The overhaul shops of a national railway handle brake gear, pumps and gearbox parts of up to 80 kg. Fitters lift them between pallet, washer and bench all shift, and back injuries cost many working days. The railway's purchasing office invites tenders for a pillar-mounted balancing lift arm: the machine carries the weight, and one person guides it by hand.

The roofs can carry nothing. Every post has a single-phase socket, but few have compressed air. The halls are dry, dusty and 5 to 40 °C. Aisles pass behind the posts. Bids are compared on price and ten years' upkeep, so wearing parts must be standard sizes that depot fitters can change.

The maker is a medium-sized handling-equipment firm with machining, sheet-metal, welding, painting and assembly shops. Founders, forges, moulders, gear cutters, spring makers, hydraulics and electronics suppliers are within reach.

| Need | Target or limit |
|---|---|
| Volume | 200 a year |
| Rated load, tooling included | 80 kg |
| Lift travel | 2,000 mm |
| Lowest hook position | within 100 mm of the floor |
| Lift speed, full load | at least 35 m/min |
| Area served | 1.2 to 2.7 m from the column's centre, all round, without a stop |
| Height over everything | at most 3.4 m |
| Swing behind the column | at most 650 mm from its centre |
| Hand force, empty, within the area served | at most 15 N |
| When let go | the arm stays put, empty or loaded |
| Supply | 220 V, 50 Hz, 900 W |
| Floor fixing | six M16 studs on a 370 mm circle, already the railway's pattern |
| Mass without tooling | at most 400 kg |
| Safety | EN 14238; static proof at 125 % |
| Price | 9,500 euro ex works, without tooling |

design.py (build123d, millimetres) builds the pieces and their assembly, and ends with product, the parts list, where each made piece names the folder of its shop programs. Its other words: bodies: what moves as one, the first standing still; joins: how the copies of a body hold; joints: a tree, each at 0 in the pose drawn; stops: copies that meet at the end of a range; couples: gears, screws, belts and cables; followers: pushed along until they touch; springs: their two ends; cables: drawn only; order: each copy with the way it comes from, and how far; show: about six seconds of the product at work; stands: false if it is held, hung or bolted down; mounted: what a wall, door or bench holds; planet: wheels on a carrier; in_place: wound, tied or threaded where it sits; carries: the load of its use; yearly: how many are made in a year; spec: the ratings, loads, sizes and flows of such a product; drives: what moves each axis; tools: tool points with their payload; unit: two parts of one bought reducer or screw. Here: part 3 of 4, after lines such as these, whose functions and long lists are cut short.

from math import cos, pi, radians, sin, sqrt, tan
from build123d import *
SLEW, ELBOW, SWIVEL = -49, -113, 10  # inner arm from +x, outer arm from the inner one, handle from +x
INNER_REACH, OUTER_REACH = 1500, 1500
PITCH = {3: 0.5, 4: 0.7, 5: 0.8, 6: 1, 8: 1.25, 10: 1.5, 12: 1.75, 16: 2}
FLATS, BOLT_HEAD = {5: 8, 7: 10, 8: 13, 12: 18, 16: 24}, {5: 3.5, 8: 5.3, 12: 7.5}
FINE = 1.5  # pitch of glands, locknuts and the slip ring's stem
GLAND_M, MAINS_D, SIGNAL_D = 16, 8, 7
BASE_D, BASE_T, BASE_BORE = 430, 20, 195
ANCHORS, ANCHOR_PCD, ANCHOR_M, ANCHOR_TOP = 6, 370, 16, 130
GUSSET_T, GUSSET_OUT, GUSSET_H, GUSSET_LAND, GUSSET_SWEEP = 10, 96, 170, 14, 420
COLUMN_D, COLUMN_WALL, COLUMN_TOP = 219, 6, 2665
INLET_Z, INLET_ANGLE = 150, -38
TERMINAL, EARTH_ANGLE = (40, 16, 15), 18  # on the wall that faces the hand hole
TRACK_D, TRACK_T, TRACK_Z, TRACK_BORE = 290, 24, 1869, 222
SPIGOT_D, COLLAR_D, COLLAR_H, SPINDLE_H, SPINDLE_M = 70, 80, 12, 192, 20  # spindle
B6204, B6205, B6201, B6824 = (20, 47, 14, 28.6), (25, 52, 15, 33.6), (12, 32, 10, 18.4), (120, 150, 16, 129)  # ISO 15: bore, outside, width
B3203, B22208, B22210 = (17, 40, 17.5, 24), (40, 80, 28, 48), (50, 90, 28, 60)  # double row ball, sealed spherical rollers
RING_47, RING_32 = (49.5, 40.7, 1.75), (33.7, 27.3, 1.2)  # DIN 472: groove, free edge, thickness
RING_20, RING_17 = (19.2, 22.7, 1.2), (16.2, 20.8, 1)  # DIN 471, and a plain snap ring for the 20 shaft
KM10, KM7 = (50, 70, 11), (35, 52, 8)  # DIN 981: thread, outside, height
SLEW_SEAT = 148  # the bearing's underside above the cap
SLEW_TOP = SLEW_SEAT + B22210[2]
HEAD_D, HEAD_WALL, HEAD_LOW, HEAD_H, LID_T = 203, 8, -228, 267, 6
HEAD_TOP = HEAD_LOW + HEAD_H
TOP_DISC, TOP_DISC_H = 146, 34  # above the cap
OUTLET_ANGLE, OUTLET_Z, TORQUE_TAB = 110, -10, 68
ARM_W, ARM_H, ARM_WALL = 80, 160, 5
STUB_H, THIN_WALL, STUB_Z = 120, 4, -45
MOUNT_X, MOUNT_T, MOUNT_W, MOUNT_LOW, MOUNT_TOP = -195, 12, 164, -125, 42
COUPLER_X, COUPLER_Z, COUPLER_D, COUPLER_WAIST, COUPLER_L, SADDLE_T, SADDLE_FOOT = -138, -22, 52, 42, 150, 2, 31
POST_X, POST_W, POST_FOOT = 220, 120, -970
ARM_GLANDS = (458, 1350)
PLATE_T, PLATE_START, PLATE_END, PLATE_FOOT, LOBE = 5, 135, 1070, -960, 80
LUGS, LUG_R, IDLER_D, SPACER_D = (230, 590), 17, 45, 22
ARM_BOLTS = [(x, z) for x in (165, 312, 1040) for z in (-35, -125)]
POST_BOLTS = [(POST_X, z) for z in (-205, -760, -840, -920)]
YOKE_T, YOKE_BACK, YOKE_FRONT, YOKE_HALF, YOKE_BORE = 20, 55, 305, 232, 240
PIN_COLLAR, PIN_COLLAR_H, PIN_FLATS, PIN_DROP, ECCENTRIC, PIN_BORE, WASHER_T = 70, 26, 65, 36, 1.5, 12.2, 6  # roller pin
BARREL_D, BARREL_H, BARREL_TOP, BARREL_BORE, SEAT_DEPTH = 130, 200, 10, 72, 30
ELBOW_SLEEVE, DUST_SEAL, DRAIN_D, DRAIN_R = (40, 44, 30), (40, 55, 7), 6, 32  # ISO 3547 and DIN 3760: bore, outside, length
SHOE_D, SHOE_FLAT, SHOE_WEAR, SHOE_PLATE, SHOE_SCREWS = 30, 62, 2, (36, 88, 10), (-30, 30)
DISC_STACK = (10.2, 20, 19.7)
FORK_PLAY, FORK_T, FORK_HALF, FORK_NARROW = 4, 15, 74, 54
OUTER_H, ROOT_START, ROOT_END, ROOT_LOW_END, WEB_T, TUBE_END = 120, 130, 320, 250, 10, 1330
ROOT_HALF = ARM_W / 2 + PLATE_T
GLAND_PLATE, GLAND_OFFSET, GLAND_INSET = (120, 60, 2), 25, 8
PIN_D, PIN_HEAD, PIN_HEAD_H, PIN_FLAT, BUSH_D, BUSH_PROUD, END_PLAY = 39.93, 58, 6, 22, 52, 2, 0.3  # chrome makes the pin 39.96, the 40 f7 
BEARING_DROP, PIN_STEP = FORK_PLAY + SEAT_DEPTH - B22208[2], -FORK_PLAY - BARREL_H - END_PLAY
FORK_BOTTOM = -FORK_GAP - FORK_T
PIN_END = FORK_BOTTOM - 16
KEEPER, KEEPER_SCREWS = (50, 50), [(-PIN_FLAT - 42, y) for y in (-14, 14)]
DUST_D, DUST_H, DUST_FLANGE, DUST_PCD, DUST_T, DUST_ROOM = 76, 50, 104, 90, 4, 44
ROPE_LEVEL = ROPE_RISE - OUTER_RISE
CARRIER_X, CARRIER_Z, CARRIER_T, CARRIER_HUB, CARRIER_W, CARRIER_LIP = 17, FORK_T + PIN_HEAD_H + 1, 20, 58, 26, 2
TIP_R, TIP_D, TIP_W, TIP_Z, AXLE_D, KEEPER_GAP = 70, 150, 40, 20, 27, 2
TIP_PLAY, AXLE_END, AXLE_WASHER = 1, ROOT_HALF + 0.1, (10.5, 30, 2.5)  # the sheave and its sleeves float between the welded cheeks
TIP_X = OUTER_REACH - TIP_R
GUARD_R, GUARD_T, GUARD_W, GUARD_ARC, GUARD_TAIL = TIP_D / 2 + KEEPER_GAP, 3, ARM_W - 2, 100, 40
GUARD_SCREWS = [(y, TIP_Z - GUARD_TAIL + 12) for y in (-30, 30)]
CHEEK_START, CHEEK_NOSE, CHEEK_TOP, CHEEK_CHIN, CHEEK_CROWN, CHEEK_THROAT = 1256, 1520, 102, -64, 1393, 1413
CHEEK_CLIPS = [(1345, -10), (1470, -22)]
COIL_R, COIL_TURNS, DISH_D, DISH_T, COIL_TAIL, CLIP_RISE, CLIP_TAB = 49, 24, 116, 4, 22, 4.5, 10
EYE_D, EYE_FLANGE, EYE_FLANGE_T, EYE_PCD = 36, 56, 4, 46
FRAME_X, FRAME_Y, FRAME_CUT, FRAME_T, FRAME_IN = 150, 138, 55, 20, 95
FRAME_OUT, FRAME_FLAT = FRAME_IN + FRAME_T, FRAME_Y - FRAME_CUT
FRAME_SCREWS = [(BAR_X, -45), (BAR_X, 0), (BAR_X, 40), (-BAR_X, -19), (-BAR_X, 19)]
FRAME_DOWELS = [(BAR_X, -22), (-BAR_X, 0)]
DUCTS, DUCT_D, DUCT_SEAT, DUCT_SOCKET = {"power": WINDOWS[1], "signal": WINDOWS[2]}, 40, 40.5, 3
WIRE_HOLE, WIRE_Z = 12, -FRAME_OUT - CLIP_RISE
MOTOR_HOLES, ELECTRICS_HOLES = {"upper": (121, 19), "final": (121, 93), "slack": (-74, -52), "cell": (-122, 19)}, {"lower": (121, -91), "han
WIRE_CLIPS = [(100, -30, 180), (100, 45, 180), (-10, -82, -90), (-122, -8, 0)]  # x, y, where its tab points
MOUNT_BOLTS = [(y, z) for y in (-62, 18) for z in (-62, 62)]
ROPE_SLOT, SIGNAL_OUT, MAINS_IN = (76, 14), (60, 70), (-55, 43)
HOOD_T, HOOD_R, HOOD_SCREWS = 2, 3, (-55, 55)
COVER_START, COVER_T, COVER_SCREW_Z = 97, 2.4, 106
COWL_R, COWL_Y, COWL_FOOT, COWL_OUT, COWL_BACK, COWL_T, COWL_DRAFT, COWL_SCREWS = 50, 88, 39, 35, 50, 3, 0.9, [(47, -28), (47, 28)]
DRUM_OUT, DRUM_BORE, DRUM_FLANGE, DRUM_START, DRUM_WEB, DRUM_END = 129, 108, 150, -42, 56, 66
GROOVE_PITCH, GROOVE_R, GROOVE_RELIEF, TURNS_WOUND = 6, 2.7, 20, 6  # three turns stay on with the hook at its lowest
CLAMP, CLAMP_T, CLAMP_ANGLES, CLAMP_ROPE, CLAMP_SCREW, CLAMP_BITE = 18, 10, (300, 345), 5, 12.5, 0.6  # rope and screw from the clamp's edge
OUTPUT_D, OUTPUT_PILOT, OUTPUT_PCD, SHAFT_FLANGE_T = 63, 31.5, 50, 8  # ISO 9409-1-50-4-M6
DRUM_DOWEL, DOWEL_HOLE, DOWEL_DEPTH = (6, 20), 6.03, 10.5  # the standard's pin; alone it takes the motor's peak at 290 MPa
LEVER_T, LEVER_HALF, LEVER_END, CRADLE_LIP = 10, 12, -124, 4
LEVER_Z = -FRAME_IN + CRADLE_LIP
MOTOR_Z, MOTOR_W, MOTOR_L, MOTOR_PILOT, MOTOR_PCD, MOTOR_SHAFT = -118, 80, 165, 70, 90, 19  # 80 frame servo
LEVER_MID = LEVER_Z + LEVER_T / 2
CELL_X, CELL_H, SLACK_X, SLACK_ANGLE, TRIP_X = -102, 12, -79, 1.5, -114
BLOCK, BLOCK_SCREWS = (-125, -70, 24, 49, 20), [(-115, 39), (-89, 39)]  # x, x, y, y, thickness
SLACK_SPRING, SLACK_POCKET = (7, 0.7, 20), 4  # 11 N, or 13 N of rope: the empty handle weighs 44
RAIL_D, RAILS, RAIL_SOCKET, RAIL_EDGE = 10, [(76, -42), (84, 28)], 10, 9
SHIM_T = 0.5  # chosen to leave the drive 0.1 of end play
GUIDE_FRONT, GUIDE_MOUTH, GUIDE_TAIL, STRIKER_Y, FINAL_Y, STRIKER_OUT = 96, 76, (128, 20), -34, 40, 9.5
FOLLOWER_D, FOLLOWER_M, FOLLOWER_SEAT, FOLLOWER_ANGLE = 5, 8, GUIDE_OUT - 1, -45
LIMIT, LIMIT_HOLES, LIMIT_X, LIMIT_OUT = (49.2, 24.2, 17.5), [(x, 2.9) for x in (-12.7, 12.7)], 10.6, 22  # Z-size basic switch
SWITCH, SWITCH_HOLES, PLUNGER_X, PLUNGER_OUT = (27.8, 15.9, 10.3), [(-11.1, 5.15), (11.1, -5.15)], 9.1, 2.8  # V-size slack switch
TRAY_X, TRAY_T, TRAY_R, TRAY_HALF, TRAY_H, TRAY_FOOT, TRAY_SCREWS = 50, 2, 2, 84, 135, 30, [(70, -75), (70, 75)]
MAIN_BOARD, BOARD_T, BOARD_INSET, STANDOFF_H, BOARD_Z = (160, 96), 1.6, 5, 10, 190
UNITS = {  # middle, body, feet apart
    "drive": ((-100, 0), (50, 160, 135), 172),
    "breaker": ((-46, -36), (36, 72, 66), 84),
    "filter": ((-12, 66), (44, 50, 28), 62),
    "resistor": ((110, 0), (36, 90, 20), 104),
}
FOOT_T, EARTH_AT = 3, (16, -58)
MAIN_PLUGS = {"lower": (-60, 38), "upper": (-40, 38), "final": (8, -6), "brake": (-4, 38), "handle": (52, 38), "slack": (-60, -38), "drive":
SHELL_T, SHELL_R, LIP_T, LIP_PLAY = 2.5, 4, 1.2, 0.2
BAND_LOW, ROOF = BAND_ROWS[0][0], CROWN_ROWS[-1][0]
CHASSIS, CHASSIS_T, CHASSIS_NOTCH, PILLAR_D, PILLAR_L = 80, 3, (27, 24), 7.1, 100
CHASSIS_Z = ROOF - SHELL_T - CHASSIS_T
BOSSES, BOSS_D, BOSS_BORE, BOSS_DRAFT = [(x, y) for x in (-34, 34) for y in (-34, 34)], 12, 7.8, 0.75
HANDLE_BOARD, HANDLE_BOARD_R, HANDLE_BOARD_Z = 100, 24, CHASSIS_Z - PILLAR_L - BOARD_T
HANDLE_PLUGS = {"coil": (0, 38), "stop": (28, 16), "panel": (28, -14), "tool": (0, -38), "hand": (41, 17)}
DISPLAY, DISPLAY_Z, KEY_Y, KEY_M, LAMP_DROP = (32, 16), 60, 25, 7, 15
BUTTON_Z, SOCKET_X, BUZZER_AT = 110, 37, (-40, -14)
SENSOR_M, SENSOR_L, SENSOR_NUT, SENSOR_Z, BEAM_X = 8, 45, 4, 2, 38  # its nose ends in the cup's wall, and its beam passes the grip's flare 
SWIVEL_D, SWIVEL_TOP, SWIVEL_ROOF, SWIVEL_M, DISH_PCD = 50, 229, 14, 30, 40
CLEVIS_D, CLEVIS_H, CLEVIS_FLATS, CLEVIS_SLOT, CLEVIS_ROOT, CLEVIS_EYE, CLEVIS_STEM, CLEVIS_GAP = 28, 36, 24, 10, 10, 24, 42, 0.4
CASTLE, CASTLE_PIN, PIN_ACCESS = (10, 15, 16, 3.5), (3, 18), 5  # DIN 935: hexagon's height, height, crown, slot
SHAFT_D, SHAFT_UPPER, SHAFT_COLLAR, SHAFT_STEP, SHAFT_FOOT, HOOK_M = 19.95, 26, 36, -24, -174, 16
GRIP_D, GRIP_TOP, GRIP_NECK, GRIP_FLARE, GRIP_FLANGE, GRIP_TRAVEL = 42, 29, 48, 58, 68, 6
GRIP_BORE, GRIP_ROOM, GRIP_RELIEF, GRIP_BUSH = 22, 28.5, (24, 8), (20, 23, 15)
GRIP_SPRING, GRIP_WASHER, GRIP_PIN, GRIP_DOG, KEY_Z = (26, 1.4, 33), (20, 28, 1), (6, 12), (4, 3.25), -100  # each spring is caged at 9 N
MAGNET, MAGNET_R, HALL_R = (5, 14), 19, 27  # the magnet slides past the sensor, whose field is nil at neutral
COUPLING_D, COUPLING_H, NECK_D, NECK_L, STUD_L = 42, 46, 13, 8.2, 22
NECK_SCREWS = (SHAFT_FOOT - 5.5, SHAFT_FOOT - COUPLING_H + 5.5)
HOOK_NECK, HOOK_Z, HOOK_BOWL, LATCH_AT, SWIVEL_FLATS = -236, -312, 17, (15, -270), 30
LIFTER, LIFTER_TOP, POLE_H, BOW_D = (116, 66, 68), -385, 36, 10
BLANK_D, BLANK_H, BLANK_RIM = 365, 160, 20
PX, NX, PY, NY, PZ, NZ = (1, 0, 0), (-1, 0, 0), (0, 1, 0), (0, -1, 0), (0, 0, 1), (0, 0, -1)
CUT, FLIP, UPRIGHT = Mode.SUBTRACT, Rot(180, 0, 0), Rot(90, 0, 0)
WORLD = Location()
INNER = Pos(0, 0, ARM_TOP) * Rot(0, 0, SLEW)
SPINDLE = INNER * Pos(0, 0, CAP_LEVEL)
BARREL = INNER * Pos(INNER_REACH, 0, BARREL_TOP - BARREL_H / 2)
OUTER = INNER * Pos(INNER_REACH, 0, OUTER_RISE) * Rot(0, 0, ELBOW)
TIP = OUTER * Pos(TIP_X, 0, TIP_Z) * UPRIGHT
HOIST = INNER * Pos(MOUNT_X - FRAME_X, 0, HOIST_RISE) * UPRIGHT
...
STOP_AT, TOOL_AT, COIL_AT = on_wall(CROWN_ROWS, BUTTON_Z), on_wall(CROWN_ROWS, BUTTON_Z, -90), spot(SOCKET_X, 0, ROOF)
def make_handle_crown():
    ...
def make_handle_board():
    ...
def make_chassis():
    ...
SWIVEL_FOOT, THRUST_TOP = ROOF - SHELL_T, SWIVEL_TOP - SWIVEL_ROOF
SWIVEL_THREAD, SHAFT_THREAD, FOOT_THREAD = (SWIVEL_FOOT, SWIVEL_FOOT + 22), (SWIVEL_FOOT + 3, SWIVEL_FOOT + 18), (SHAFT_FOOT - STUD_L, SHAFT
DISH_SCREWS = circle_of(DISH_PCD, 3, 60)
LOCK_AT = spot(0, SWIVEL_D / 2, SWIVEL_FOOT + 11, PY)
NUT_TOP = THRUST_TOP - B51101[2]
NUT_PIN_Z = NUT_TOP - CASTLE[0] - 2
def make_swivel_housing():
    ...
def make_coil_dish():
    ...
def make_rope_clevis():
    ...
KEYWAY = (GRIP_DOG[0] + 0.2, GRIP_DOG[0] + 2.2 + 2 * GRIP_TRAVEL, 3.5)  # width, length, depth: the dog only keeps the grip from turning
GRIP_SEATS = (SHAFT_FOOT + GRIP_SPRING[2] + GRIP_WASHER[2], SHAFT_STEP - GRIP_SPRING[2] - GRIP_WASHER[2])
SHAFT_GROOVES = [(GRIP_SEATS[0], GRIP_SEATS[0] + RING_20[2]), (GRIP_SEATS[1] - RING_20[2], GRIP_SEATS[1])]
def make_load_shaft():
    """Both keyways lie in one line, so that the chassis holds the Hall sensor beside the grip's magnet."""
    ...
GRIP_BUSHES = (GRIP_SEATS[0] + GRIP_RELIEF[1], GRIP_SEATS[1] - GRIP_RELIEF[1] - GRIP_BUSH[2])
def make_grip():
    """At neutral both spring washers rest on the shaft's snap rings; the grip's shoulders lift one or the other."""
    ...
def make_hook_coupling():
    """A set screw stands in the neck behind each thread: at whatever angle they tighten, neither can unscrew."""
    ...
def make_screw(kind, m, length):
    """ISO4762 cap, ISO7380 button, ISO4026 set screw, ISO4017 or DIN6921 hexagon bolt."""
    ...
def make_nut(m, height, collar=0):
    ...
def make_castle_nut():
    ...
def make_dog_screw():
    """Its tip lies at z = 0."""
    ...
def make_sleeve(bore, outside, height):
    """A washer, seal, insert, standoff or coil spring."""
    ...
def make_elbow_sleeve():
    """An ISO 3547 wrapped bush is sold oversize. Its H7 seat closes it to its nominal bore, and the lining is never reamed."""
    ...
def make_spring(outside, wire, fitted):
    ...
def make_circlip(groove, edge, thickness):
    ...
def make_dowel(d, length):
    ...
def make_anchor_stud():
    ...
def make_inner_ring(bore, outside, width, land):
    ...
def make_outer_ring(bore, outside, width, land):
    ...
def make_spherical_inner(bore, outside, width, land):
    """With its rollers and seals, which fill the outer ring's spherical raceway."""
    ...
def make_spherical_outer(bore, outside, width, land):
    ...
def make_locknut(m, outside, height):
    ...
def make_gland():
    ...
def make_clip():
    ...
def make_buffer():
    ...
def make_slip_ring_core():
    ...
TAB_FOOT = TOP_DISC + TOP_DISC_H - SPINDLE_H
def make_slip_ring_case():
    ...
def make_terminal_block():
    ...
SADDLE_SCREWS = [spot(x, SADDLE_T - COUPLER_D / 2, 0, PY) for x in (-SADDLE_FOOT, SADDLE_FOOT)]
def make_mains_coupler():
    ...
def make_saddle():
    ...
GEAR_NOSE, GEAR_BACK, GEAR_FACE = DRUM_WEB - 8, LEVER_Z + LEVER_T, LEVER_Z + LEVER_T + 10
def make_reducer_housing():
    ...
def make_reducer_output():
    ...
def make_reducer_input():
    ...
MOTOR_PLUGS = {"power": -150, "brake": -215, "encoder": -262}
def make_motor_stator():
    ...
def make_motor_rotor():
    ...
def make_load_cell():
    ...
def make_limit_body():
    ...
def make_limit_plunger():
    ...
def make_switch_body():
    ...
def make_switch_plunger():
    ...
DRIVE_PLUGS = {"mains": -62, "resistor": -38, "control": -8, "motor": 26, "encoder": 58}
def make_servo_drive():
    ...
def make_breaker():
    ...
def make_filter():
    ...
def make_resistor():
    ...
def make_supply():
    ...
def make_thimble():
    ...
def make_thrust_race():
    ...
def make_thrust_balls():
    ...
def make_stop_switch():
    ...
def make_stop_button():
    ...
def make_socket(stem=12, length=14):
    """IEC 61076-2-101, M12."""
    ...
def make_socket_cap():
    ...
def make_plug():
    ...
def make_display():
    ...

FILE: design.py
def make_key():
    with BuildPart() as part:
        revolve(profile((0, -14), (6, -14), (6, -9), (KEY_M, -9), (KEY_M, 0), (11, 0), (10, 1.5), (7, 1.5), (7, 3.5, -1), (0, 3.5)))
    return part.part


def make_hand_sensor():
    """Its lens lies at z = 0."""
    with BuildPart() as part:
        revolve(profile((0, 0.3), (6, 0.3), (6, 0), (SENSOR_M, 0, 0.4), (SENSOR_M, SENSOR_L, 0.5), (0, SENSOR_L)))
    return part.part


def make_lamp():
    with BuildPart() as part:
        revolve(profile((0, 0), (5.8, 0), (5.8, 1), (5, 1), (5, 8.6, -2.4), (0, 8.6)))
        for x in (-1.25, 1.25):
            block((x - 0.25, x + 0.25), both(0.5), (-4, 0))
    return part.part


HOOK_ROWS = [(100, 44, 8, 8), (122, 36, 8, 8), (150, 29, 9, 8), (180, 27, 10, 8), (225, 27, 10, 8), (270, 27, 10, 8), (310, 26, 8.5, 7), (345, 24.5, 6, 5.5), (378, 24.5, 3.5, 3.5)]  # angle, radius, half depth, half width


SWIVEL_LOW, HOOK_HEAD = HOOK_NECK - 2, (20, HOOK_NECK + 5, HOOK_NECK + 12)


def make_hook_swivel():
    """The load turns here, so that the handle and its coil needn't."""
    top, (d, low, high) = SHAFT_FOOT - COUPLING_H, HOOK_HEAD
    with BuildPart() as part:
        hexagon(SWIVEL_FLATS, SWIVEL_LOW, top)
        revolve(profile((0, top), (NECK_D, top), (NECK_D, top + NECK_L), (HOOK_M, top + NECK_L), (HOOK_M, top + STUD_L, 1.4), (0, top + STUD_L)))
        rod(d + 0.1, low - 0.05, high + 0.05, mode=CUT)
        rod(12.1, SWIVEL_LOW, low, mode=CUT)
    return part.part


def make_hook():
    d, low, high = HOOK_HEAD
    with BuildPart() as part:
        sections = [Plane((0, 0, HOOK_NECK - 20), x_dir=NX, z_dir=NZ) * Face(Wire([Edge.make_ellipse(9, 8.5)]))]
        for angle, r, deep, wide in HOOK_ROWS:
            x, z = polar(r, angle)
            lean = max(angle, 148 if angle > 110 else 152)
            sections.append(Plane((x, 0, HOOK_Z + z), x_dir=(cos(radians(lean)), 0, sin(radians(lean))), z_dir=(-sin(radians(lean)), 0, cos(radians(lean)))) * Face(Wire([Edge.make_ellipse(deep, wide)])))
        add(Solid.make_loft([s.outer_wire() for s in sections]))
        revolve(profile((0, HOOK_NECK - 24), (16, HOOK_NECK - 24), (22, HOOK_NECK - 12), (22, SWIVEL_LOW - 0.5, 1), (12, SWIVEL_LOW - 0.5), (12, low), (d, low), (d, high), (0, high)))
        extrude(Plane.XZ * outline((0, HOOK_NECK - 16), (LATCH_AT[0] + 4, LATCH_AT[1] + 5, 3), (LATCH_AT[0] + 3, LATCH_AT[1] - 4.5, 3), (-6, LATCH_AT[1] - 2)), 3, both=True)
        holes(3.1, 6, [spot(LATCH_AT[0], 3, LATCH_AT[1], PY)])
    return part.part


def make_hook_latch():
    with BuildPart() as part:
        extrude(Plane.XZ * outline((-3.5, 3.5, 3), (3.5, 3.5, 3), (5.5, -28), (4, -33), (2.5, -33), (-3.5, -4)), 4.5, both=True)
        block((-10, 10), both(6.2), (-9, 10), CUT)
        studs(3, 9, [spot(0, -4.5, 0, PY)])
    return part.part


BOW_Z = HOOK_Z - HOOK_BOWL + BOW_D / 2
POLE_TOP = LIFTER_TOP - LIFTER[2]


def make_lifter_body():
    with BuildPart() as part:
        block(both(LIFTER[0]), both(LIFTER[1]), (POLE_TOP, LIFTER_TOP))
        chamfer(part.edges().filter_by(Axis.X).group_by(Axis.Z)[-1], 12)
        studs(30, 10, [spot(LIFTER[0] / 2, 0, LIFTER_TOP - 30, PX)])
    return part.part


def make_lifter_poles():
    with BuildPart() as part:
        block(both(LIFTER[0]), both(LIFTER[1]), (POLE_TOP - POLE_H, POLE_TOP))
        extrude(Plane.YZ * outline((-14, POLE_TOP - POLE_H), (14, POLE_TOP - POLE_H), (0, POLE_TOP - POLE_H + 10)), LIFTER[0], both=True, mode=CUT)
    return part.part


def make_lifter_bow():
    with BuildPart() as part:
        with BuildLine(Plane.YZ) as path:
            Line((-19, LIFTER_TOP), (-19, BOW_Z - 19))
            ThreePointArc((-19, BOW_Z - 19), (0, BOW_Z), (19, BOW_Z - 19))
            Line((19, BOW_Z - 19), (19, LIFTER_TOP))
        with BuildSketch(Plane((0, -19, LIFTER_TOP))):
            Circle(BOW_D / 2)
        sweep(path=path.wire())
    return part.part


def make_lifter_lever():
    x, z = LIFTER[0] / 2 + 10, LIFTER_TOP - 30
    with BuildPart() as part:
        studs(26, 22, [spot(x, 0, z, PX)])
        root = spot(x + 11, 0, z, (-0.25, -0.85, -0.33))
        studs(11, 125, [root])
        with Locations(root * Pos(0, 0, 127)):
            Sphere(9)
    return part.part


BLANK_TOP = POLE_TOP - POLE_H


def make_blank():
    with BuildPart() as part:
        revolve(profile((0, 0), (190, 0, -30), (290, BLANK_RIM + 6, -30), (BLANK_D + 16, -30, -50), (BLANK_D - 50, BLANK_RIM + 15 - BLANK_H, -45), (240, BLANK_RIM - BLANK_H), (230, -42, -20), (0, -42)))
    return part.part


DISH_TOP = SWIVEL_TOP + DISH_T
COIL_FOOT = HANDLE * Pos(0, 0, DISH_TOP + CLIP_RISE)

COIL_H = (OUTER * COIL_TOP).position.Z - CLIP_RISE - COIL_FOOT.position.Z
COIL_SWEEP = 360 * COIL_TURNS + (SLEW + ELBOW - 90 - SWIVEL) % 360


def make_coil():
    """Its own weight bunches it at the bottom."""
    angles = [*range(0, 360 * COIL_TURNS, 360), COIL_SWEEP]
    heights = [COIL_H * (0.2 * a / COIL_SWEEP + 0.8 * (a / COIL_SWEEP) ** 2) for a in angles]
    sections = [Rot(0, 0, a) * Face(Wire.make_circle(SIGNAL_D / 2 - 0.05, Plane((COIL_R, 0, z), x_dir=PX, z_dir=PY))) for a, z in zip(angles, heights)]
    turns = [Solid.sweep(section, Edge.make_helix((z1 - z0) * 360 / (a1 - a0), z1 - z0, COIL_R, center=(0, 0, z0)), is_frenet=True) for section, a0, a1, z0, z1 in zip(sections, angles, angles[1:], heights, heights[1:])]
    tails = [Solid.extrude(sections[0], Vector(NY) * COIL_TAIL), Solid.extrude(sections[-1], Vector(*polar(COIL_TAIL, COIL_SWEEP + 90)))]
    with BuildPart() as part:
        add(turns[0].fuse(*turns[1:], *tails, glue=True, tol=0.01))
    return part.part


# ---------------------------------------------------------------- where the copies stand
def rings(sizes):
    return make_inner_ring(*sizes), make_outer_ring(*sizes)


SIDES = [INNER * Pos(0, y, 0) * UPRIGHT for y in (-ARM_W / 2, ROOT_HALF)]
OUTER_SIDES = [OUTER * Pos(0, y, 0) * UPRIGHT for y in (-ARM_W / 2, ROOT_HALF)]
CROSSWISE = [INNER * Pos(x, 0, z) * UPRIGHT for x, z in SPACERS]
ROLLER_RINGS = [INNER * place * Pos(0, 0, -PIN_DROP - k * B6204[2]) for place in ROLLERS for k in (1, 2)]
ELBOW_RING = BARREL * Pos(0, 0, BARREL_H / 2 - SEAT_DEPTH)
KEEPER_AT = OUTER * Location(Plane((TIP_X + GUARD_R + GUARD_T, 0, 0), x_dir=PY, z_dir=PX))
PLATE_FACES = [OUTER * place * Pos(0, 0, GLAND_PLATE[2]) for place in GLAND_PLATES]
SHEAVES = [CARRIER * Pos(x, y, ROPE_LEVEL) for x, y in SHEAVE_POINTS]
TIP_RINGS = [TIP * Pos(0, 0, z) for z in (0, -B6204[2])]
COVERS = [HOIST * turn * Pos(0, 0, COVER_START) for turn in (WORLD, FLIP)]
UNIT_AT = {name: HOIST * Pos(x, y, FRAME_OUT) for name, ((x, y), _, _) in UNITS.items()}
CLIPS = [OUTER * COIL_TOP * COIL_CLIP, HANDLE * Pos(0, 0, DISH_TOP) * COIL_CLIP, *[OUTER * Location(Plane((x, -ROOT_HALF, z), x_dir=NZ, z_dir=NY)) for x, z in CHEEK_CLIPS]]
ALL_CLIPS = CLIPS + [HOIST * place for place in FRAME_CLIPS]
SENSOR_NUTS = [HANDLE * spot(BEAM_X, 0, PILLAR_FOOT), HANDLE * spot(BEAM_X, 0, HANDLE_BOARD_Z, NZ)]
CLEVIS = HANDLE * Pos(0, 0, SWIVEL_TOP + CLEVIS_GAP)
INLET_GLAND = HOIST * spot(MAINS_IN[0], -FRAME_Y - HOOD_T, MAINS_IN[1], NY)
GLANDS = [INLET, INNER * OUTLET, *[INNER * spot(x, 0, -ARM_H, NZ) for x in ARM_GLANDS], PLATE_FACES[0], INLET_GLAND]
ARM_SOCKETS = [HOIST * Location(Plane((FRAME_X, *SIGNAL_OUT), x_dir=NY, z_dir=PX)), PLATE_FACES[1]]
GLAND_NUTS = [INLET_GLAND * Pos(0, 0, -HOOD_T) * FLIP, *[OUTER * place * FLIP for place in GLAND_PLATES]]
EARTHS = [HOIST * Pos(*EARTH_AT, FRAME_OUT), SPINDLE * Pos(-TORQUE_TAB, 0, TOP_DISC + TOP_DISC_H), COLUMN_EARTH]
SHOE_STACKS = [BARREL * spot(SHOE_BACK + SHOE_PLATE[2], 0, z, PX) for z in SHOE_SCREWS]
COUPLER = INNER * Pos(COUPLER_X, (ARM_W + COUPLER_D) / 2, COUPLER_Z)
EYE = OUTER * Pos(OUTER_REACH, 0, CHEEK_CHIN - PLATE_T)
AXLE_ENDS = [OUTER * place for place in each_side([(TIP_X, TIP_Z)], AXLE_END)]
LATCH = HANDLE * Pos(LATCH_AT[0], 0, LATCH_AT[1])
FRAME_ENDS = [(FRAME_OUT, PZ), (-FRAME_OUT, NZ)]

if __name__ == "__main__":
    gusset, side_plate, spacer, idler, bracket, root_side, cheek = make_gusset(), make_side_plate(), make_spacer(), make_rope_idler(), make_buffer_bracket(), make_root_side(), make_tip_cheek()
    roller, roller_pin, elbow_sheave, sheave_post, cover, rail = make_roller(), make_roller_pin(), make_elbow_sheave(), make_sheave_post(), make_hoist_cover(), make_guide_rail()
    stud, washer_16, nut_16, washer_12, flange_bolt = make_anchor_stud(), make_sleeve(17, 30, 3), make_nut(16, 14.8), make_sleeve(13, 24, 2.5), make_screw("DIN6921", 10, 16)
    button_3, button_4, button_4_long, button_6 = make_screw("ISO7380", 3, 6), make_screw("ISO7380", 4, 8), make_screw("ISO7380", 4, 12), make_screw("ISO7380", 6, 12)
    cap_3, cap_4, button_4_short, shoe_bolt = make_screw("ISO4762", 3, 16), make_screw("ISO4762", 4, 10), make_screw("ISO7380", 4, 6), make_screw("DIN6921", 10, 45)
    cap_6, cap_6_long, cap_12, cap_12_long = make_screw("ISO4762", 6, 20), make_screw("ISO4762", 6, 30), make_screw("ISO4762", 12, 35), make_screw("ISO4762", 12, 90)
    mount_bolt, set_screw, frame_dowel, neck_screw, gland, clip, buffer = make_screw("ISO4017", 12, 30), make_screw("ISO4026", 5, 10), make_dowel(6, 30), make_screw("ISO4026", 5, 12), make_gland(), make_clip(), make_buffer()
    (inner_6204, outer_6204), (inner_6201, outer_6201), (inner_6205, outer_6205), (inner_6824, outer_6824) = rings(B6204), rings(B6201), rings(B6205), rings(B6824)
    gland_plate, gland_nut, duct, sensor_nut = make_gland_plate(), make_nut(16, 5), make_cable_duct(), make_nut(SENSOR_M, SENSOR_NUT)
    switch, plunger, standoff, pillar, grip_spring, socket, socket_nut = make_limit_body(), make_limit_plunger(), make_sleeve(3, 4.2, STANDOFF_H), make_sleeve(4, PILLAR_D, PILLAR_L), make_spring(*GRIP_SPRING), make_socket(), make_nut(12, 6)
    key, key_nut, weld_bush, heavy_washer, disc_stack = make_key(), make_nut(KEY_M, 2), make_weld_bush(), make_sleeve(13, 30, WASHER_T), make_sleeve(*DISC_STACK)
    (inner_3203, outer_3203), circlip_32, arm_socket, plug, lug = rings(B3203), make_circlip(*RING_32), make_socket(GLAND_M, 8), make_plug(), make_sleeve(4.3, 9, 0.8)
    (inner_22210, outer_22210), tip_sleeve, axle_washer, axle_bolt = rings(B22210), make_tip_sleeve(), make_sleeve(*AXLE_WASHER), make_screw("ISO7380", 10, 16)
    rope_clamp, clamp_screw, striker, striker_nut, limit_screw = make_rope_clamp(), make_screw("ISO4762", 6, 16), make_screw("ISO4017", 5, 16), make_nut(5, 2.5), make_screw("ISO4762", 4, 25)
    grip_bush, grip_washer, grip_ring, crown_screw = make_sleeve(*GRIP_BUSH), make_sleeve(*GRIP_WASHER), make_circlip(*RING_20), make_screw("ISO4762", 4, 12)
    assembly = Compound(children=[
        WORLD * make_base_plate(),  # Base plate-1
        Pos(0, 0, BASE_T) * Rot(0, 0, INLET_ANGLE) * make_column(),  # Column-1
        *[Rot(0, 0, 360 * k / ANCHORS) * Pos(COLUMN_D / 2, GUSSET_T / 2, BASE_T) * UPRIGHT * gusset for k in range(ANCHORS)],  # Gusset
        Pos(0, 0, TRACK_Z) * make_track_ring(),  # Track ring-1
        Pos(0, 0, COLUMN_TOP) * make_column_cap(),  # Column cap-1
        SPINDLE * make_spindle(),  # Spindle-1
        *[Pos(x, y, ANCHOR_TOP) * stud for x, y in ANCHOR_POINTS],  # Anchor stud
        *[Pos(x, y, BASE_T) * washer_16 for x, y in ANCHOR_POINTS],  # Anchor washer
        *[Pos(x, y, BASE_T + 3) * nut_16 for x, y in ANCHOR_POINTS],  # Anchor nut
        *[place * gland for place in GLANDS],  # Cable gland
        TERMINAL_AT * make_terminal_block(),  # Terminal block-1
        TERMINAL_AT * Pos(0, 0, TERMINAL[2]) * make_screw("ISO4762", 4, 20),  # Terminal screw-1
        HATCH * make_hatch_cover(),  # Hatch cover-1
        *[HATCH * place * button_4 for place in HATCH_SCREWS],  # Hatch screw
        SPINDLE * Pos(0, 0, SLEW_SEAT) * inner_22210,  # Slew bearing inner-1
        SPINDLE * Pos(0, 0, SLEW_SEAT) * outer_22210,  # Slew bearing outer-1
        SPINDLE * Pos(0, 0, SLEW_TOP) * make_locknut(*KM10),  # Slew locknut-1
        SPINDLE * Pos(0, 0, SPINDLE_H) * make_slip_ring_core(),  # Slip ring core-1
        SPINDLE * Pos(0, 0, SPINDLE_H) * make_slip_ring_case(),  # Slip ring case-1
        SPINDLE * Pos(TORQUE_TAB, 0, SPINDLE_H + TAB_FOOT + 2) * make_screw("ISO4762", 5, 12),  # Slip ring screw-1
        INNER * Pos(0, 0, HEAD_LOW) * make_head_shell(),  # Head shell-1
        SPINDLE * Pos(0, 0, TOP_DISC) * make_upper_housing(),  # Upper housing-1
        INNER * Pos(0, 0, HEAD_TOP) * make_head_lid(),  # Head lid-1
        *[INNER * Pos(x, y, HEAD_TOP + LID_T) * button_4_long for x, y in LID_SCREWS],  # Lid screw
        INNER * Pos(0, 0, STUB_Z) * make_hoist_stub(),  # Hoist stub-1
        INNER * Location(Plane((MOUNT_X, 0, 0), x_dir=PY, z_dir=PX)) * make_mount_plate(),  # Mount plate-1
        INNER * Pos(0, 0, -ARM_H / 2) * make_inner_arm(),  # Inner arm-1
        INNER * POST_AT * make_post(),  # Post-1
        INNER * Pos(0, 0, POST_FOOT - YOKE_T) * make_roller_plate(),  # Roller plate-1
        *[INNER * Pos(x, 0, z) * UPRIGHT * weld_bush for x, z in ARM_BOLTS + POST_BOLTS],  # Weld bush
        *[place * side_plate for place in SIDES],  # Side plate
        *[place * spacer for place in CROSSWISE],  # Spacer
        *[place * Pos(0, 0, 0.5 - ARM_W / 2) * idler for place in CROSSWISE[-len(LUGS):]],  # Rope idler
        *[INNER * place * flange_bolt for place in each_side(PLATE_BOLTS, ROOT_HALF)],  # Plate bolt
        *[INNER * place * roller for place in ROLLERS],  # Roller
        *[INNER * place * roller_pin for place in ROLLERS],  # Roller pin
        *[place * inner_6204 for place in ROLLER_RINGS],  # Roller bearing inner
        *[place * outer_6204 for place in ROLLER_RINGS],  # Roller bearing outer
        *[INNER * place * Pos(0, 0, ROLLER_END) * FLIP * heavy_washer for place in ROLLER_SCREWS],  # Roller washer
        *[INNER * place * Pos(0, 0, ROLLER_END - WASHER_T) * FLIP * cap_12_long for place in ROLLER_SCREWS],  # Roller bolt
        BARREL * make_elbow_barrel(),  # Elbow barrel-1
        BARREL * Location(Plane((0, 0, 0), x_dir=PY, z_dir=PX)) * make_friction_shoe(),  # Friction shoe-1
        BARREL * Location(Plane((SHOE_BACK, 0, 0), x_dir=PY, z_dir=PX)) * make_friction_plate(),  # Friction plate-1
        *[place * disc_stack for place in SHOE_STACKS],  # Friction spring
        *[place * Pos(0, 0, DISC_STACK[2]) * shoe_bolt for place in SHOE_STACKS],  # Friction screw
        BARREL * Pos(0, 0, SLEEVE_TOP) * make_sleeve(*DUST_SEAL),  # Dust seal-1
        BARREL * Pos(0, 0, -BARREL_H / 2) * make_elbow_sleeve(),  # Elbow sleeve-1
        *[INNER * place * bracket for place in BUFFERS],  # Buffer bracket
        *[INNER * place * buffer for place in BUFFERS],  # Buffer
        ELBOW_RING * make_spherical_inner(*B22208),  # Elbow bearing inner-1
        ELBOW_RING * make_spherical_outer(*B22208),  # Elbow bearing outer-1
        OUTER * make_upper_fork_plate(),  # Upper fork plate-1
        OUTER * Pos(0, 0, FORK_BOTTOM) * make_lower_fork_plate(),  # Lower fork plate-1
        *[place * root_side for place in OUTER_SIDES],  # Root side
        OUTER * Location(Plane((ROOT_START, 0, 0), x_dir=PY, z_dir=PX)) * make_root_web(),  # Root web-1
        OUTER * Pos(0, 0, -OUTER_H / 2) * make_outer_arm(),  # Outer arm-1
        *[place * cheek for place in OUTER_SIDES],  # Tip cheek
        KEEPER_AT * make_rope_keeper(),  # Rope keeper-1
        TIP * make_rope_guard(),  # Rope guard-1
        *[KEEPER_AT * place * button_4 for place in spots(GUARD_SCREWS, PLATE_T)],  # Guard screw
        *[OUTER * place * gland_plate for place in GLAND_PLATES],  # Gland plate
        *[face * place * button_4 for face in PLATE_FACES for place in spots(GLAND_SCREWS, 0)],  # Gland screw
        EYE * make_coil_plate(),  # Coil plate-1
        EYE * make_rope_eye(),  # Rope eye-1
        *[EYE * place * button_4 for place in spots(EYE_SCREWS, -EYE_FLANGE_T, NZ)],  # Eye screw
        OUTER * make_elbow_pin(),  # Elbow pin-1
        OUTER * Pos(0, 0, -BEARING_DROP) * make_elbow_spacer(),  # Elbow spacer-1
        OUTER * Pos(0, 0, FORK_BOTTOM - BUSH_PROUD) * make_elbow_bush(),  # Elbow bush-1
        OUTER * Pos(0, 0, FORK_BOTTOM - BUSH_PROUD) * FLIP * make_locknut(*KM7),  # Elbow locknut-1
        OUTER * Pos(0, 0, FORK_BOTTOM) * FLIP * make_dust_cap(),  # Dust cap-1
        *[OUTER * place * button_6 for place in spots(DUST_SCREWS, FORK_BOTTOM - DUST_T, NZ)],  # Dust cap screw
        OUTER * Pos(0, 0, FORK_T) * make_pin_keeper(),  # Pin keeper-1
        *[OUTER * place * button_6 for place in spots(KEEPER_SCREWS, FORK_T + PLATE_T)],  # Keeper screw
        CARRIER * Pos(0, 0, CARRIER_Z) * make_sheave_carrier(),  # Sheave carrier-1
        CARRIER * Pos(0, 0, STUB_SEAT) * inner_3203,  # Carrier bearing inner-1
        CARRIER * Pos(0, 0, STUB_SEAT) * outer_3203,  # Carrier bearing outer-1
        OUTER * Pos(CARRIER_X, 0, STUB_GROOVE[0]) * make_circlip(*RING_17),  # Carrier circlip-1
        *[CARRIER * Pos(x, y, CARRIER_Z + CARRIER_T) * sheave_post for x, y in SHEAVE_POINTS],  # Sheave post
        *[place * elbow_sheave for place in SHEAVES],  # Elbow sheave
        *[place * Pos(0, 0, -B6201[2] / 2) * inner_6201 for place in SHEAVES],  # Sheave bearing inner
        *[place * Pos(0, 0, -B6201[2] / 2) * outer_6201 for place in SHEAVES],  # Sheave bearing outer
        *[place * Pos(0, 0, -B6201[2] / 2) * FLIP * circlip_32 for place in SHEAVES],  # Sheave circlip
        *[place * Pos(0, 0, B6201[2] / 2) * cap_12 for place in SHEAVES],  # Sheave bolt
        TIP * make_tip_sheave(),  # Tip sheave-1
        TIP * make_tip_axle(),  # Tip axle-1
        *[TIP * turn * Pos(0, 0, B6204[2]) * tip_sleeve for turn in (WORLD, FLIP)],  # Tip sleeve
        *[place * inner_6204 for place in TIP_RINGS],  # Tip bearing inner
        *[place * outer_6204 for place in TIP_RINGS],  # Tip bearing outer
        TIP_RINGS[1] * FLIP * make_circlip(*RING_47),  # Tip circlip-1
        *[place * axle_washer for place in AXLE_ENDS],  # Axle washer
        *[place * Pos(0, 0, AXLE_WASHER[2]) * axle_bolt for place in AXLE_ENDS],  # Axle bolt
        *[place * clip for place in ALL_CLIPS],  # Cable clip
        *[place * CLIP_SCREW * button_4_short for place in ALL_CLIPS],  # Clip screw
        HOIST * make_electrics_side(),  # Electrics side-1
        HOIST * make_motor_side(),  # Motor side-1
        HOIST * make_frame_front(),  # Frame front-1
        HOIST * make_frame_bar(),  # Frame bar-1
        *[HOIST * Pos(x, y, -DUCT_L / 2) * duct for x, y in DUCTS.values()],  # Cable duct
        *[HOIST * place * cap_6_long for z, out in FRAME_ENDS for place in spots(FRAME_SCREWS, z, out)],  # Frame screw
        *[HOIST * place * Pos(0, 0, -FRAME_T - 10) * frame_dowel for z, out in FRAME_ENDS for place in spots(FRAME_DOWELS, z, out)],  # Frame dowel
        *[HOIST * spot(FRAME_X + MOUNT_T, y, z, PX) * washer_12 for y, z in MOUNT_BOLTS],  # Mount washer
        *[HOIST * spot(FRAME_X + MOUNT_T + 2.5, y, z, PX) * mount_bolt for y, z in MOUNT_BOLTS],  # Mount bolt
        HOIST * make_hood(),  # Hood-1
        HOIST * FLIP * make_bottom_hood(),  # Bottom hood-1
        *[place * gland_nut for place in GLAND_NUTS],  # Gland nut
        *[HOIST * turn * place * button_4 for turn in (WORLD, FLIP) for place in HOOD_SPOTS],  # Hood screw
        *[place * cover for place in COVERS],  # Hoist cover
        *[place * screw * button_4_long for place in COVERS for screw in COVER_SPOTS],  # Cover screw
        HOIST * make_rope_cowl(),  # Rope cowl-1
        *[HOIST * spot(FRAME_X + COWL_T, y, z, PX) * button_4_long for y, z in COWL_SCREWS],  # Cowl screw
        HOIST * make_drum(),  # Drum-1
        HOIST * DOWEL_AT * Pos(0, 0, -DOWEL_DEPTH) * make_dowel(*DRUM_DOWEL),  # Drum dowel-1
        HOIST * make_drum_shaft(),  # Drum shaft-1
        *[HOIST * place * cap_6_long for place in spots(DRUM_SCREWS, DRUM_END + SHAFT_FLANGE_T)],  # Drum screw
        *[HOIST * place * rope_clamp for place in CLAMPS],  # Rope clamp
        *[HOIST * place * Pos(CLAMP_SCREW, 0, CLAMP_T) * clamp_screw for place in CLAMPS],  # Rope screw
        HOIST * Pos(0, 0, FRAME_IN) * inner_6205,  # Drum bearing inner-1
        HOIST * Pos(0, 0, FRAME_IN) * outer_6205,  # Drum bearing outer-1
        HOIST * Pos(0, 0, FRAME_IN + B6205[2]) * make_sleeve(42, B6205[1] - 0.1, SHIM_T),  # Drum shim-1
        HOIST * make_reducer_housing(),  # Reducer housing-1
        HOIST * make_reducer_output(),  # Reducer output-1
        HOIST * make_reducer_input(),  # Reducer input-1
        *[HOIST * place * cap_6_long for place in spots(GEAR_SCREWS, GEAR_FACE)],  # Reducer screw
        HOIST * Pos(0, 0, LEVER_Z) * make_torque_arm(),  # Torque arm-1
        HOIST * make_cradle(),  # Cradle-1
        HOIST * Pos(0, 0, -FRAME_IN - B6824[2]) * inner_6824,  # Cradle bearing inner-1
        HOIST * Pos(0, 0, -FRAME_IN - B6824[2]) * outer_6824,  # Cradle bearing outer-1
        HOIST * make_motor_stator(),  # Motor stator-1
        HOIST * make_motor_rotor(),  # Motor rotor-1
        *[HOIST * place * cap_6 for place in spots(MOTOR_SCREWS, MOTOR_Z - 8, NZ)],  # Motor screw
        HOIST * make_cell_block(),  # Cell block-1
        *[HOIST * place * cap_6_long for place in spots(BLOCK_SCREWS, -FRAME_OUT, NZ)],  # Block screw
        HOIST * spot(CELL_X, BLOCK[2], LEVER_MID, NY) * make_load_cell(),  # Load cell-1
        HOIST * spot(SLACK_X, LEVER_HALF - SLACK_POCKET, LEVER_MID, PY) * make_spring(*SLACK_SPRING),  # Slack spring-1
        HOIST * Pos(*SLACK_STOP, GEAR_BACK - 24) * make_dowel(6, 24),  # Slack stop-1
        *[HOIST * Pos(x, y, 0) * rail for x, y in RAILS],  # Guide rail
        HOIST * make_rope_guide(),  # Rope guide-1
        HOIST * FOLLOWER_AT * make_groove_follower(),  # Groove follower-1
        *[HOIST * place * Pos(0, 0, STRIKER_OUT - BOLT_HEAD[5]) * striker for place in STRIKERS],  # Striker
        *[HOIST * place * striker_nut for place in STRIKERS],  # Striker nut

        *[HOIST * place * switch for place in LIMITS.values()],  # Limit switch
        *[HOIST * place * plunger for place in LIMITS.values()],  # Switch plunger
        *[HOIST * place * Pos(0, 0, LIMIT[2]) * limit_screw for place in LIMIT_SPOTS],  # Switch screw
        HOIST * SLACK_SWITCH * make_switch_body(),  # Slack switch-1
        HOIST * SLACK_SWITCH * make_switch_plunger(),  # Slack plunger-1
        *[HOIST * place * Pos(0, 0, SWITCH[2]) * cap_3 for place in SLACK_SPOTS],  # Slack screw
        UNIT_AT["drive"] * make_servo_drive(),  # Servo drive-1
        UNIT_AT["breaker"] * make_breaker(),  # Breaker-1
        UNIT_AT["filter"] * make_filter(),  # Mains filter-1
        UNIT_AT["resistor"] * make_resistor(),  # Braking resistor-1
        *[HOIST * place * cap_4 for points in UNIT_SCREWS.values() for place in spots(points, FRAME_OUT + FOOT_T)],  # Unit screw
        *[place * lug for place in EARTHS],  # Earth lug
        *[place * Pos(0, 0, 0.8) * button_4_short for place in EARTHS],  # Earth screw
        *[place * arm_socket for place in ARM_SOCKETS],  # Arm socket
        HOIST * make_tray(),  # Tray-1
        *[HOIST * place * cap_4 for place in spots(TRAY_SCREWS, FRAME_OUT + TRAY_T)],  # Tray screw
        HOIST * make_supply(),  # Power supply-1
        *[HOIST * place * button_3 for place in SUPPLY_SPOTS],  # Supply screw
        *[HOIST * place * standoff for place in STANDOFFS],  # Standoff
        HOIST * BOARD_AT * make_main_board(),  # Main board-1
        *[HOIST * BOARD_AT * place * button_3 for place in spots(BOARD_HOLES, BOARD_T)],  # Board screw
        COUPLER * make_mains_coupler(),  # Mains coupler-1
        COUPLER * make_saddle(),  # Coupler saddle-1
        *[COUPLER * place * button_4 for place in SADDLE_SCREWS],  # Saddle screw
        COIL_FOOT * make_coil(),  # Coiled cable-1
        CLEVIS * make_rope_clevis(),  # Rope clevis-1
        CLEVIS * Pos(0, 0, CLEVIS_EYE) * make_thimble(),  # Rope thimble-1
        CLEVIS * spot(0, CLEVIS_FLATS / 2, CLEVIS_EYE, PY) * make_screw("ISO4762", 8, 35),  # Clevis bolt-1
        CLEVIS * spot(0, -CLEVIS_FLATS / 2, CLEVIS_EYE, NY) * make_nut(8, 6.8, 2.4),  # Clevis nut-1
        HANDLE * Pos(0, 0, THRUST_TOP) * FLIP * make_thrust_race(),  # Thrust race-1
        HANDLE * Pos(0, 0, THRUST_TOP - 3) * FLIP * make_thrust_balls(),  # Thrust balls-1
        HANDLE * Pos(0, 0, NUT_TOP) * FLIP * make_castle_nut(),  # Swivel nut-1
        HANDLE * spot(0, -CASTLE_PIN[1] / 2, NUT_PIN_Z, PY) * make_dowel(*CASTLE_PIN),  # Swivel pin-1
        HANDLE * make_swivel_housing(),  # Swivel housing-1
        HANDLE * LOCK_AT * set_screw,  # Swivel lock screw-1
        HANDLE * Pos(0, 0, SWIVEL_TOP) * make_coil_dish(),  # Coil dish-1
        *[HANDLE * place * button_4 for place in spots(DISH_SCREWS, DISH_TOP)],  # Dish screw
        HANDLE * make_load_shaft(),  # Load shaft-1
        HANDLE * Pos(0, 0, CHASSIS_Z) * make_chassis(),  # Chassis-1
        HANDLE * make_handle_crown(),  # Handle crown-1
        *[HANDLE * place * crown_screw for place in spots(BOSSES, ROOF)],  # Crown screw
        *[HANDLE * Pos(x, y, PILLAR_FOOT) * pillar for x, y in BOSSES],  # Pillar
        HANDLE * make_handle_band(),  # Handle band-1
        HANDLE * Pos(0, 0, HANDLE_BOARD_Z) * make_handle_board(),  # Handle board-1
        HANDLE * Pos(BEAM_X, 0, SENSOR_Z) * make_hand_sensor(),  # Hand sensor-1
        *[place * sensor_nut for place in SENSOR_NUTS],  # Sensor nut
        HANDLE * make_handle_cup(),  # Handle cup-1
        *[HANDLE * place * cap_4 for place in spots(BOSSES, BOSS_SEAT, NZ)],  # Shell screw
        HANDLE * STOP_AT * make_stop_switch(),  # Stop switch-1
        HANDLE * STOP_AT * make_stop_button(),  # Stop button-1
        HANDLE * STOP_AT * Pos(0, 0, -SHELL_T) * FLIP * make_nut(16, 5),  # Stop nut-1
        *[HANDLE * place * socket for place in (COIL_AT, TOOL_AT)],  # Signal socket
        *[HANDLE * place * Pos(0, 0, -SHELL_T) * FLIP * Rot(0, 0, 30) * socket_nut for place in (COIL_AT, TOOL_AT)],  # Socket nut
        HANDLE * TOOL_AT * make_socket_cap(),  # Socket cap-1
        *[place * plug for place in (HANDLE * Pos(SOCKET_X, 0, ROOF), *ARM_SOCKETS)],  # Signal plug
        HANDLE * PANEL * make_display(),  # Display-1
        *[HANDLE * place * key for place in KEYS],  # Key
        *[HANDLE * place * Pos(0, 0, -SHELL_T) * FLIP * key_nut for place in KEYS],  # Key nut
        HANDLE * LAMP * Pos(0, 0, -SHELL_T - 1) * make_lamp(),  # Status lamp-1
        HANDLE * make_grip(),  # Grip-1
        *[HANDLE * Pos(0, 0, z) * grip_bush for z in GRIP_BUSHES[::-1]],  # Grip bush
        *[HANDLE * Pos(0, 0, z) * grip_spring for z in (SHAFT_STEP - GRIP_SPRING[2], SHAFT_FOOT)],  # Grip spring
        *[HANDLE * Pos(0, 0, z) * grip_washer for z in (GRIP_SEATS[1], GRIP_SEATS[0] - GRIP_WASHER[2])],  # Grip washer
        *[HANDLE * Pos(0, 0, low) * grip_ring for low, _ in SHAFT_GROOVES[::-1]],  # Grip ring
        HANDLE * Pos(-MAGNET_R, 0, GRIP_TOP - MAGNET[1]) * make_dowel(*MAGNET),  # Grip magnet-1
        HANDLE * spot(KEYWAY[2] - 0.5 - GRIP_BUSH[0] / 2, 0, KEY_Z, NX) * make_dog_screw(),  # Grip pin-1
        HANDLE * make_hook_coupling(),  # Hook coupling-1
        *[HANDLE * spot(0, NECK_D / 2 + 12, z, PY) * neck_screw for z in NECK_SCREWS],  # Neck screw
        HANDLE * make_hook_swivel(),  # Hook swivel-1
        HANDLE * make_hook(),  # Hook-1
        LATCH * make_hook_latch(),  # Hook latch-1
        HANDLE * make_lifter_body(),  # Lifter body-1
        HANDLE * make_lifter_poles(),  # Lifter poles-1
        HANDLE * make_lifter_bow(),  # Lifter bow-1
        HANDLE * make_lifter_lever(),  # Lifter lever-1
        HANDLE * Pos(0, 0, BLANK_TOP) * make_blank(),  # Steel blank-1
    ])


# ---------------------------------------------------------------- the product
def at(frame, x=0, y=0, z=0):
    return [round(v, 3) for v in (frame * Pos(x, y, z)).position]


def way(frame, direction):
    return [round(v, 5) for v in ((frame * Pos(*direction)).position - frame.position).normalized()]


def copies(name, last, first=1):
    return [f"{name}-{k}" for k in range(first, last + 1)]


def made(material, finish, *names, **more):
    return {name: {"folder": name.lower().replace(" ", "_"), "material": material, "finish": finish, **more} for name in names}


def bought(what, *names, **more):
    return {name: {"bought": what, **more} for name in names}


def thread(male, d, pitch, span, x=0, y=0):
    return {"male": male, "d": d, "pitch": pitch, "from": [x, y, span[0]], "to": [x, y, span[1]]}


def put(names, frame=WORLD, direction=PZ, travel=40, **more):
    return {"put": [names] if isinstance(names, str) else names, "from": way(frame, direction), "travel": travel, **more}


def moved(names, frame, *moves, **more):
    return {"put": [names] if isinstance(names, str) else names, "path": [[a - b for a, b in zip(at(frame, *m), at(frame))] for m in moves], **more}


def group(name, first, *steps):
    return {"group": name, "steps": [{"put": [first] if isinstance(first, str) else first}, *steps]}


def hinge(name, on, moves, frame, **more):
    return {"name": name, "type": "hinge", "on": on, "moves": moves, "at": at(frame), "axis": way(frame, PZ), **more}


def slide(name, on, moves, frame, direction, low, high, **more):
    return {"name": name, "type": "slide", "on": on, "moves": moves, "at": at(frame), "axis": way(frame, direction), "range": [low, high], **more}


def via(body, frame, point, direction):
    return [body, at(frame, *point), way(frame, direction)]


def laid(body, frame, radius, *corners):
    """A cable's way along straight runs, each corner rounded."""
    points = [Vector(c) for c in corners]
    runs = [(b - a).normalized() for a, b in zip(points, points[1:])]
    marks = [(points[0], runs[0])]
    for corner, a, b in zip(points[1:], runs, runs[1:]):
        back = radius * tan(radians(a.get_angle(b)) / 2)
        marks += [(corner - a * back, a), (corner + b * back, b)]
    marks.append((points[-1], runs[-1]))
    return [via(body, frame, tuple(p), tuple(d)) for k, (p, d) in enumerate(marks) if k == 0 or (p - marks[k - 1][0]).length > 0.5]


def cable(d, *through, finish="black rubber"):
    return {"d": d, "finish": finish, "through": list(through)}


def wire(body, frame, d, *corners, finish="black rubber"):
    return cable(d, *laid(body, frame, 4 * d, *corners), finish=finish)


def off_board(name, lane):
    """From a plug of the main board out to a lane in front of it."""
    y, z = MAIN_PLUGS[name][0], BOARD_Z - MAIN_PLUGS[name][1]
    return (TRAY_X - 19, y, z), (lane, y, z)


def on_board(name, height, pin=0):
    """Down into a plug of the handle board; pin: how far along it from its middle."""
    x, y = HANDLE_PLUGS[name]
    return (x, y + pin, height), (x, y + pin, PILLAR_FOOT + 8)


def off_drive(name, height):
    x, z = UNITS["drive"][0][0] + 6, FRAME_OUT + UNITS["drive"][1][2] + 6
    return (x, DRIVE_PLUGS[name], z), (x, DRIVE_PLUGS[name], z + height)


def to_motor(name, x, y):
    return (x, y, MOTOR_PLUGS[name]), (0, y, MOTOR_PLUGS[name]), (0, MOTOR_W / 2 + 16, MOTOR_PLUGS[name])


def across(name, lane, offset):
    """From a plug of the main board through the signal duct, to the outer face of the motor side."""
    (x, y), start = (a + b for a, b in zip(DUCTS["signal"], offset)), off_board(name, lane)
    return *start, (lane, y, start[1][2]), (x, y, start[1][2]), (x, y, WIRE_Z)


def through(name, end, *corners):
    """In by the hole beside a switch or the load cell, and on to its terminal."""
    x, y = MOTOR_HOLES[name]
    return (x, y, WIRE_Z), (x, y, end[2]), *corners, end


def terminal(name):
    place, size = (LIMITS[name], LIMIT) if name in LIMITS else (SLACK_SWITCH, SWITCH)
    return tuple((place * Pos(-size[0] / 2 - 5, -3, size[2] / 2)).position)


YELLOW, RED, BLACK, EARTH, ZINC, STEEL = "#f7a400 paint", "#d8281e paint", "#1e1f21 plastic", "#9acd32 plastic", "zinc steel", "steel"
S235, S355, C45, ALLOY, ALU, POM = "mild steel S235", "structural steel S355", "steel C45", "alloy steel 42CrMo4", "aluminium 6061-T6", "acetal (POM)"
BOLTS_A_SIDE, ARM_BUSHES, BUSHES = len(PLATE_BOLTS), len(ARM_BOLTS), len(ARM_BOLTS + POST_BOLTS)
NEAR_ROW, FAR_ROW = BOARD_Z - MAIN_PLUGS["handle"][1], BOARD_Z - MAIN_PLUGS["power"][1]
WRAP = 1 - ELBOW / 2
ROPE_TURNS = [(90 + 90 * k, GROOVE_PITCH * k / 4) for k in range(4 * TURNS_WOUND + 1, -1, -1)]
ROPE_TAIL = (CLAMP_ANGLES[1] + 25, *CLAMP_ANGLES[::-1], CLAMP_ANGLES[0] - 25)
TERMINAL_X = COLUMN_IN - TERMINAL[2] / 2
HOIST_CLIPS, HOIST_CLIP_SCREWS = (copies(name, len(ALL_CLIPS), len(CLIPS) + 1) for name in ("Cable clip", "Clip screw"))
FRONT_LANE, FOOT_LANE, REAR_LANE, ABREAST = WIRE_CLIPS[0][0], WIRE_CLIPS[2][1], WIRE_CLIPS[3][0], 1.6

product = {
    "name": "Pillar-mounted balancing lift arm, 80 kg",
    "yearly": 200,
    "pieces": {
        **made(S235, YELLOW, "Base plate", "Column", "Gusset", "Column cap", "Head shell", "Head lid", "Hoist stub", "Mount plate", "Inner arm", "Post", "Roller plate", "Side plate", "Spacer", "Weld bush", "Buffer bracket",
               "Upper fork plate", "Lower fork plate", "Root side", "Root web", "Outer arm", "Tip cheek", "Rope keeper", "Coil plate"),
        **made(S355, YELLOW, "Upper housing", "Elbow barrel", "Sheave carrier"),
        **made("wear steel 450 HB", STEEL, "Track ring"),
        **made(S355, STEEL, "Spindle", threads=[thread(True, KM10[0], FINE, SPINDLE_THREAD), thread(False, SPINDLE_M, FINE, (SPINDLE_H - 18, SPINDLE_H))]),
        **made(C45, "blackened steel", "Drum", "Rope eye"),
        **made(ALLOY, "blackened steel", "Roller"),
        **made(C45, ZINC, "Drum shaft", "Cradle", "Elbow spacer", "Elbow bush", "Sheave post", "Tip axle", "Tip sleeve", "Hook coupling"),
        **made(C45, ZINC, "Swivel housing", threads=[thread(False, SWIVEL_M, FINE, SWIVEL_THREAD)]),
        **made(ALLOY, ZINC, "Roller pin", "Rope clevis"),
        **made(ALLOY, "chrome", "Elbow pin", threads=[thread(True, KM7[0], FINE, (PIN_END, FORK_BOTTOM))]),
        **made(ALLOY, ZINC, "Load shaft", threads=[thread(True, SWIVEL_M, FINE, SHAFT_THREAD), thread(True, HOOK_M, PITCH[HOOK_M], FOOT_THREAD)]),
        **made(S235, ZINC, "Pin keeper", "Torque arm", "Chassis", "Rope clamp"),
        **made(S235, "black paint", "Friction plate", "Coil dish"),
        **made("steel DC01", RED, "Hood", "Bottom hood"),
        **made("steel DC01", YELLOW, "Hatch cover", "Rope guard"),
        **made("galvanised steel DX51D", ZINC, "Tray", "Gland plate"),
        **made(ALU, RED, "Frame front"),
        **made(ALU, "aluminium", "Electrics side", "Motor side", "Frame bar", "Cell block", "Dust cap", "Cable duct"),
        **made(POM, "white plastic", "Rope idler", "Elbow sheave", "Tip sheave", "Rope guide"),
        **made("bakelite", "#5a3a1e plastic", "Friction shoe"),
        **made("PA6", BLACK, "Grip"),
        **made("stainless steel 303", "stainless steel", "Guide rail"),
        **made("brass C360", "brass", "Groove follower", threads=[thread(True, FOLLOWER_M, PITCH[FOLLOWER_M], FOLLOWER_THREAD)]),
        **made("ABS V0", "#2c2d30 plastic", "Hoist cover"),
        **made("PC-ABS", "#d8281e plastic", "Rope cowl", "Handle crown", "Handle cup"),
        **made("PC-ABS", "#2c2d30 plastic", "Handle band"),
        **made("FR4", "green plastic", "Main board", "Handle board"),
        **made("spring steel", STEEL, "Slack spring", "Grip spring"),
        **bought(f"ROD M16x{ANCHOR_TOP}", "Anchor stud"),  # bonded 150 deeper into the floor; only what stands above it is drawn
        **bought("ISO7089 M16", "Anchor washer"),
        **bought("ISO4032 M16", "Anchor nut"),
        **bought("ISO7089 M12", "Mount washer"),
        **bought("DIN 7349 washer 13x30x6", "Roller washer", material="steel", finish=ZINC),
        **bought("DIN 988 shim 42x52x0.5", "Drum shim", material="steel", finish=STEEL),
        **bought("DIN 988 shim 20x28x1", "Grip washer", material="steel", finish=STEEL),
        **bought("DIN 9021 washer 10.5x30x2.5", "Axle washer", material="steel", finish=ZINC),
        **bought("ISO4017 M12x30", "Mount bolt"),
        **bought("ISO4017 M5x16", "Striker"),
        **bought("ISO4035 M5", "Striker nut"),
        **bought("DIN 6921 flange bolt M10x16", "Plate bolt", material="steel", finish=YELLOW, threads=[thread(True, 10, PITCH[10], (0, -16))]),
        **bought("ISO7380 M10x16", "Axle bolt"),
        **bought("ISO4762 M3x16", "Slack screw"),
        **bought("ISO4762 M4x20", "Terminal screw"),
        **bought("ISO4762 M4x25", "Switch screw"),
        **bought("ISO4762 M4x10", "Unit screw", "Tray screw", "Shell screw"),
        **bought("ISO4762 M5x12", "Slip ring screw"),
        **bought("ISO4762 M6x16", "Rope screw"),
        **bought("ISO4762 M6x20", "Motor screw"),
        **bought("ISO4762 M6x30", "Frame screw", "Drum screw", "Reducer screw", "Block screw"),
        **bought("DIN 6921 flange bolt M10x45 with locking patch", "Friction screw", material="steel", finish=ZINC, threads=[thread(True, 10, PITCH[10], (0, -45))]),
        **bought("disc spring stack, 16 of DIN 2093 B 20 in series", "Friction spring", material="spring steel", finish=STEEL, grams=23),
        **bought("ISO4762 M8x35", "Clevis bolt"),
        **bought("ISO4762 M12x35", "Sheave bolt"),
        **bought("ISO4762 M12x90", "Roller bolt"),
        **bought("ISO7380 M3x6", "Supply screw", "Board screw"),
        **bought("ISO7380 M4x6", "Clip screw", "Earth screw"),
        **bought("ISO7380 M4x8", "Saddle screw", "Hood screw", "Dish screw", "Hatch screw", "Guard screw", "Gland screw", "Eye screw"),
        **bought("ISO7380 M4x12", "Lid screw", "Cover screw", "Cowl screw"),
        **bought("ISO4762 M4x12", "Crown screw", finish="blackened steel"),
        **bought("ISO7380 M6x12", "Dust cap screw", "Keeper screw"),
        **bought("ISO4026 M5x12", "Neck screw"),
        **bought("ISO4026 M5x10", "Swivel lock screw"),
        **bought("ISO7040 M8", "Clevis nut"),
        **bought("DIN 935 castle nut M12", "Swivel nut", material="steel", finish=ZINC, threads=[thread(False, 12, PITCH[12], (0, CASTLE[0]))]),
        **bought("ISO4035 M12x1", "Socket nut"),
        **bought("ISO4035 M8x1", "Sensor nut"),
        **bought("ISO 8734 hardened dowel pin 6x20", "Drum dowel", material="steel", finish=STEEL),
        **bought("ISO2338 6x30", "Frame dowel"),
        **bought("ISO2338 6x24", "Slack stop"),
        **bought("ISO 4028 dog point set screw M6x12 with locking patch", "Grip pin", material="steel", finish=ZINC, threads=[thread(True, GRIP_PIN[0], PITCH[6], (GRIP_DOG[1], GRIP_PIN[1]))]),
        **bought("sleeve bearing 20x23x15, PTFE lined", "Grip bush", material="steel", finish="tin", grams=11),
        **bought("snap ring for a 20 shaft, 1.2 thick", "Grip ring", material="spring steel", finish="blackened steel", flexible=True),
        **bought("DIN 471 circlip 17x1", "Carrier circlip", material="spring steel", finish="blackened steel", flexible=True),
        **bought("DIN 472 circlip 32x1.2", "Sheave circlip", material="spring steel", finish="blackened steel", flexible=True),
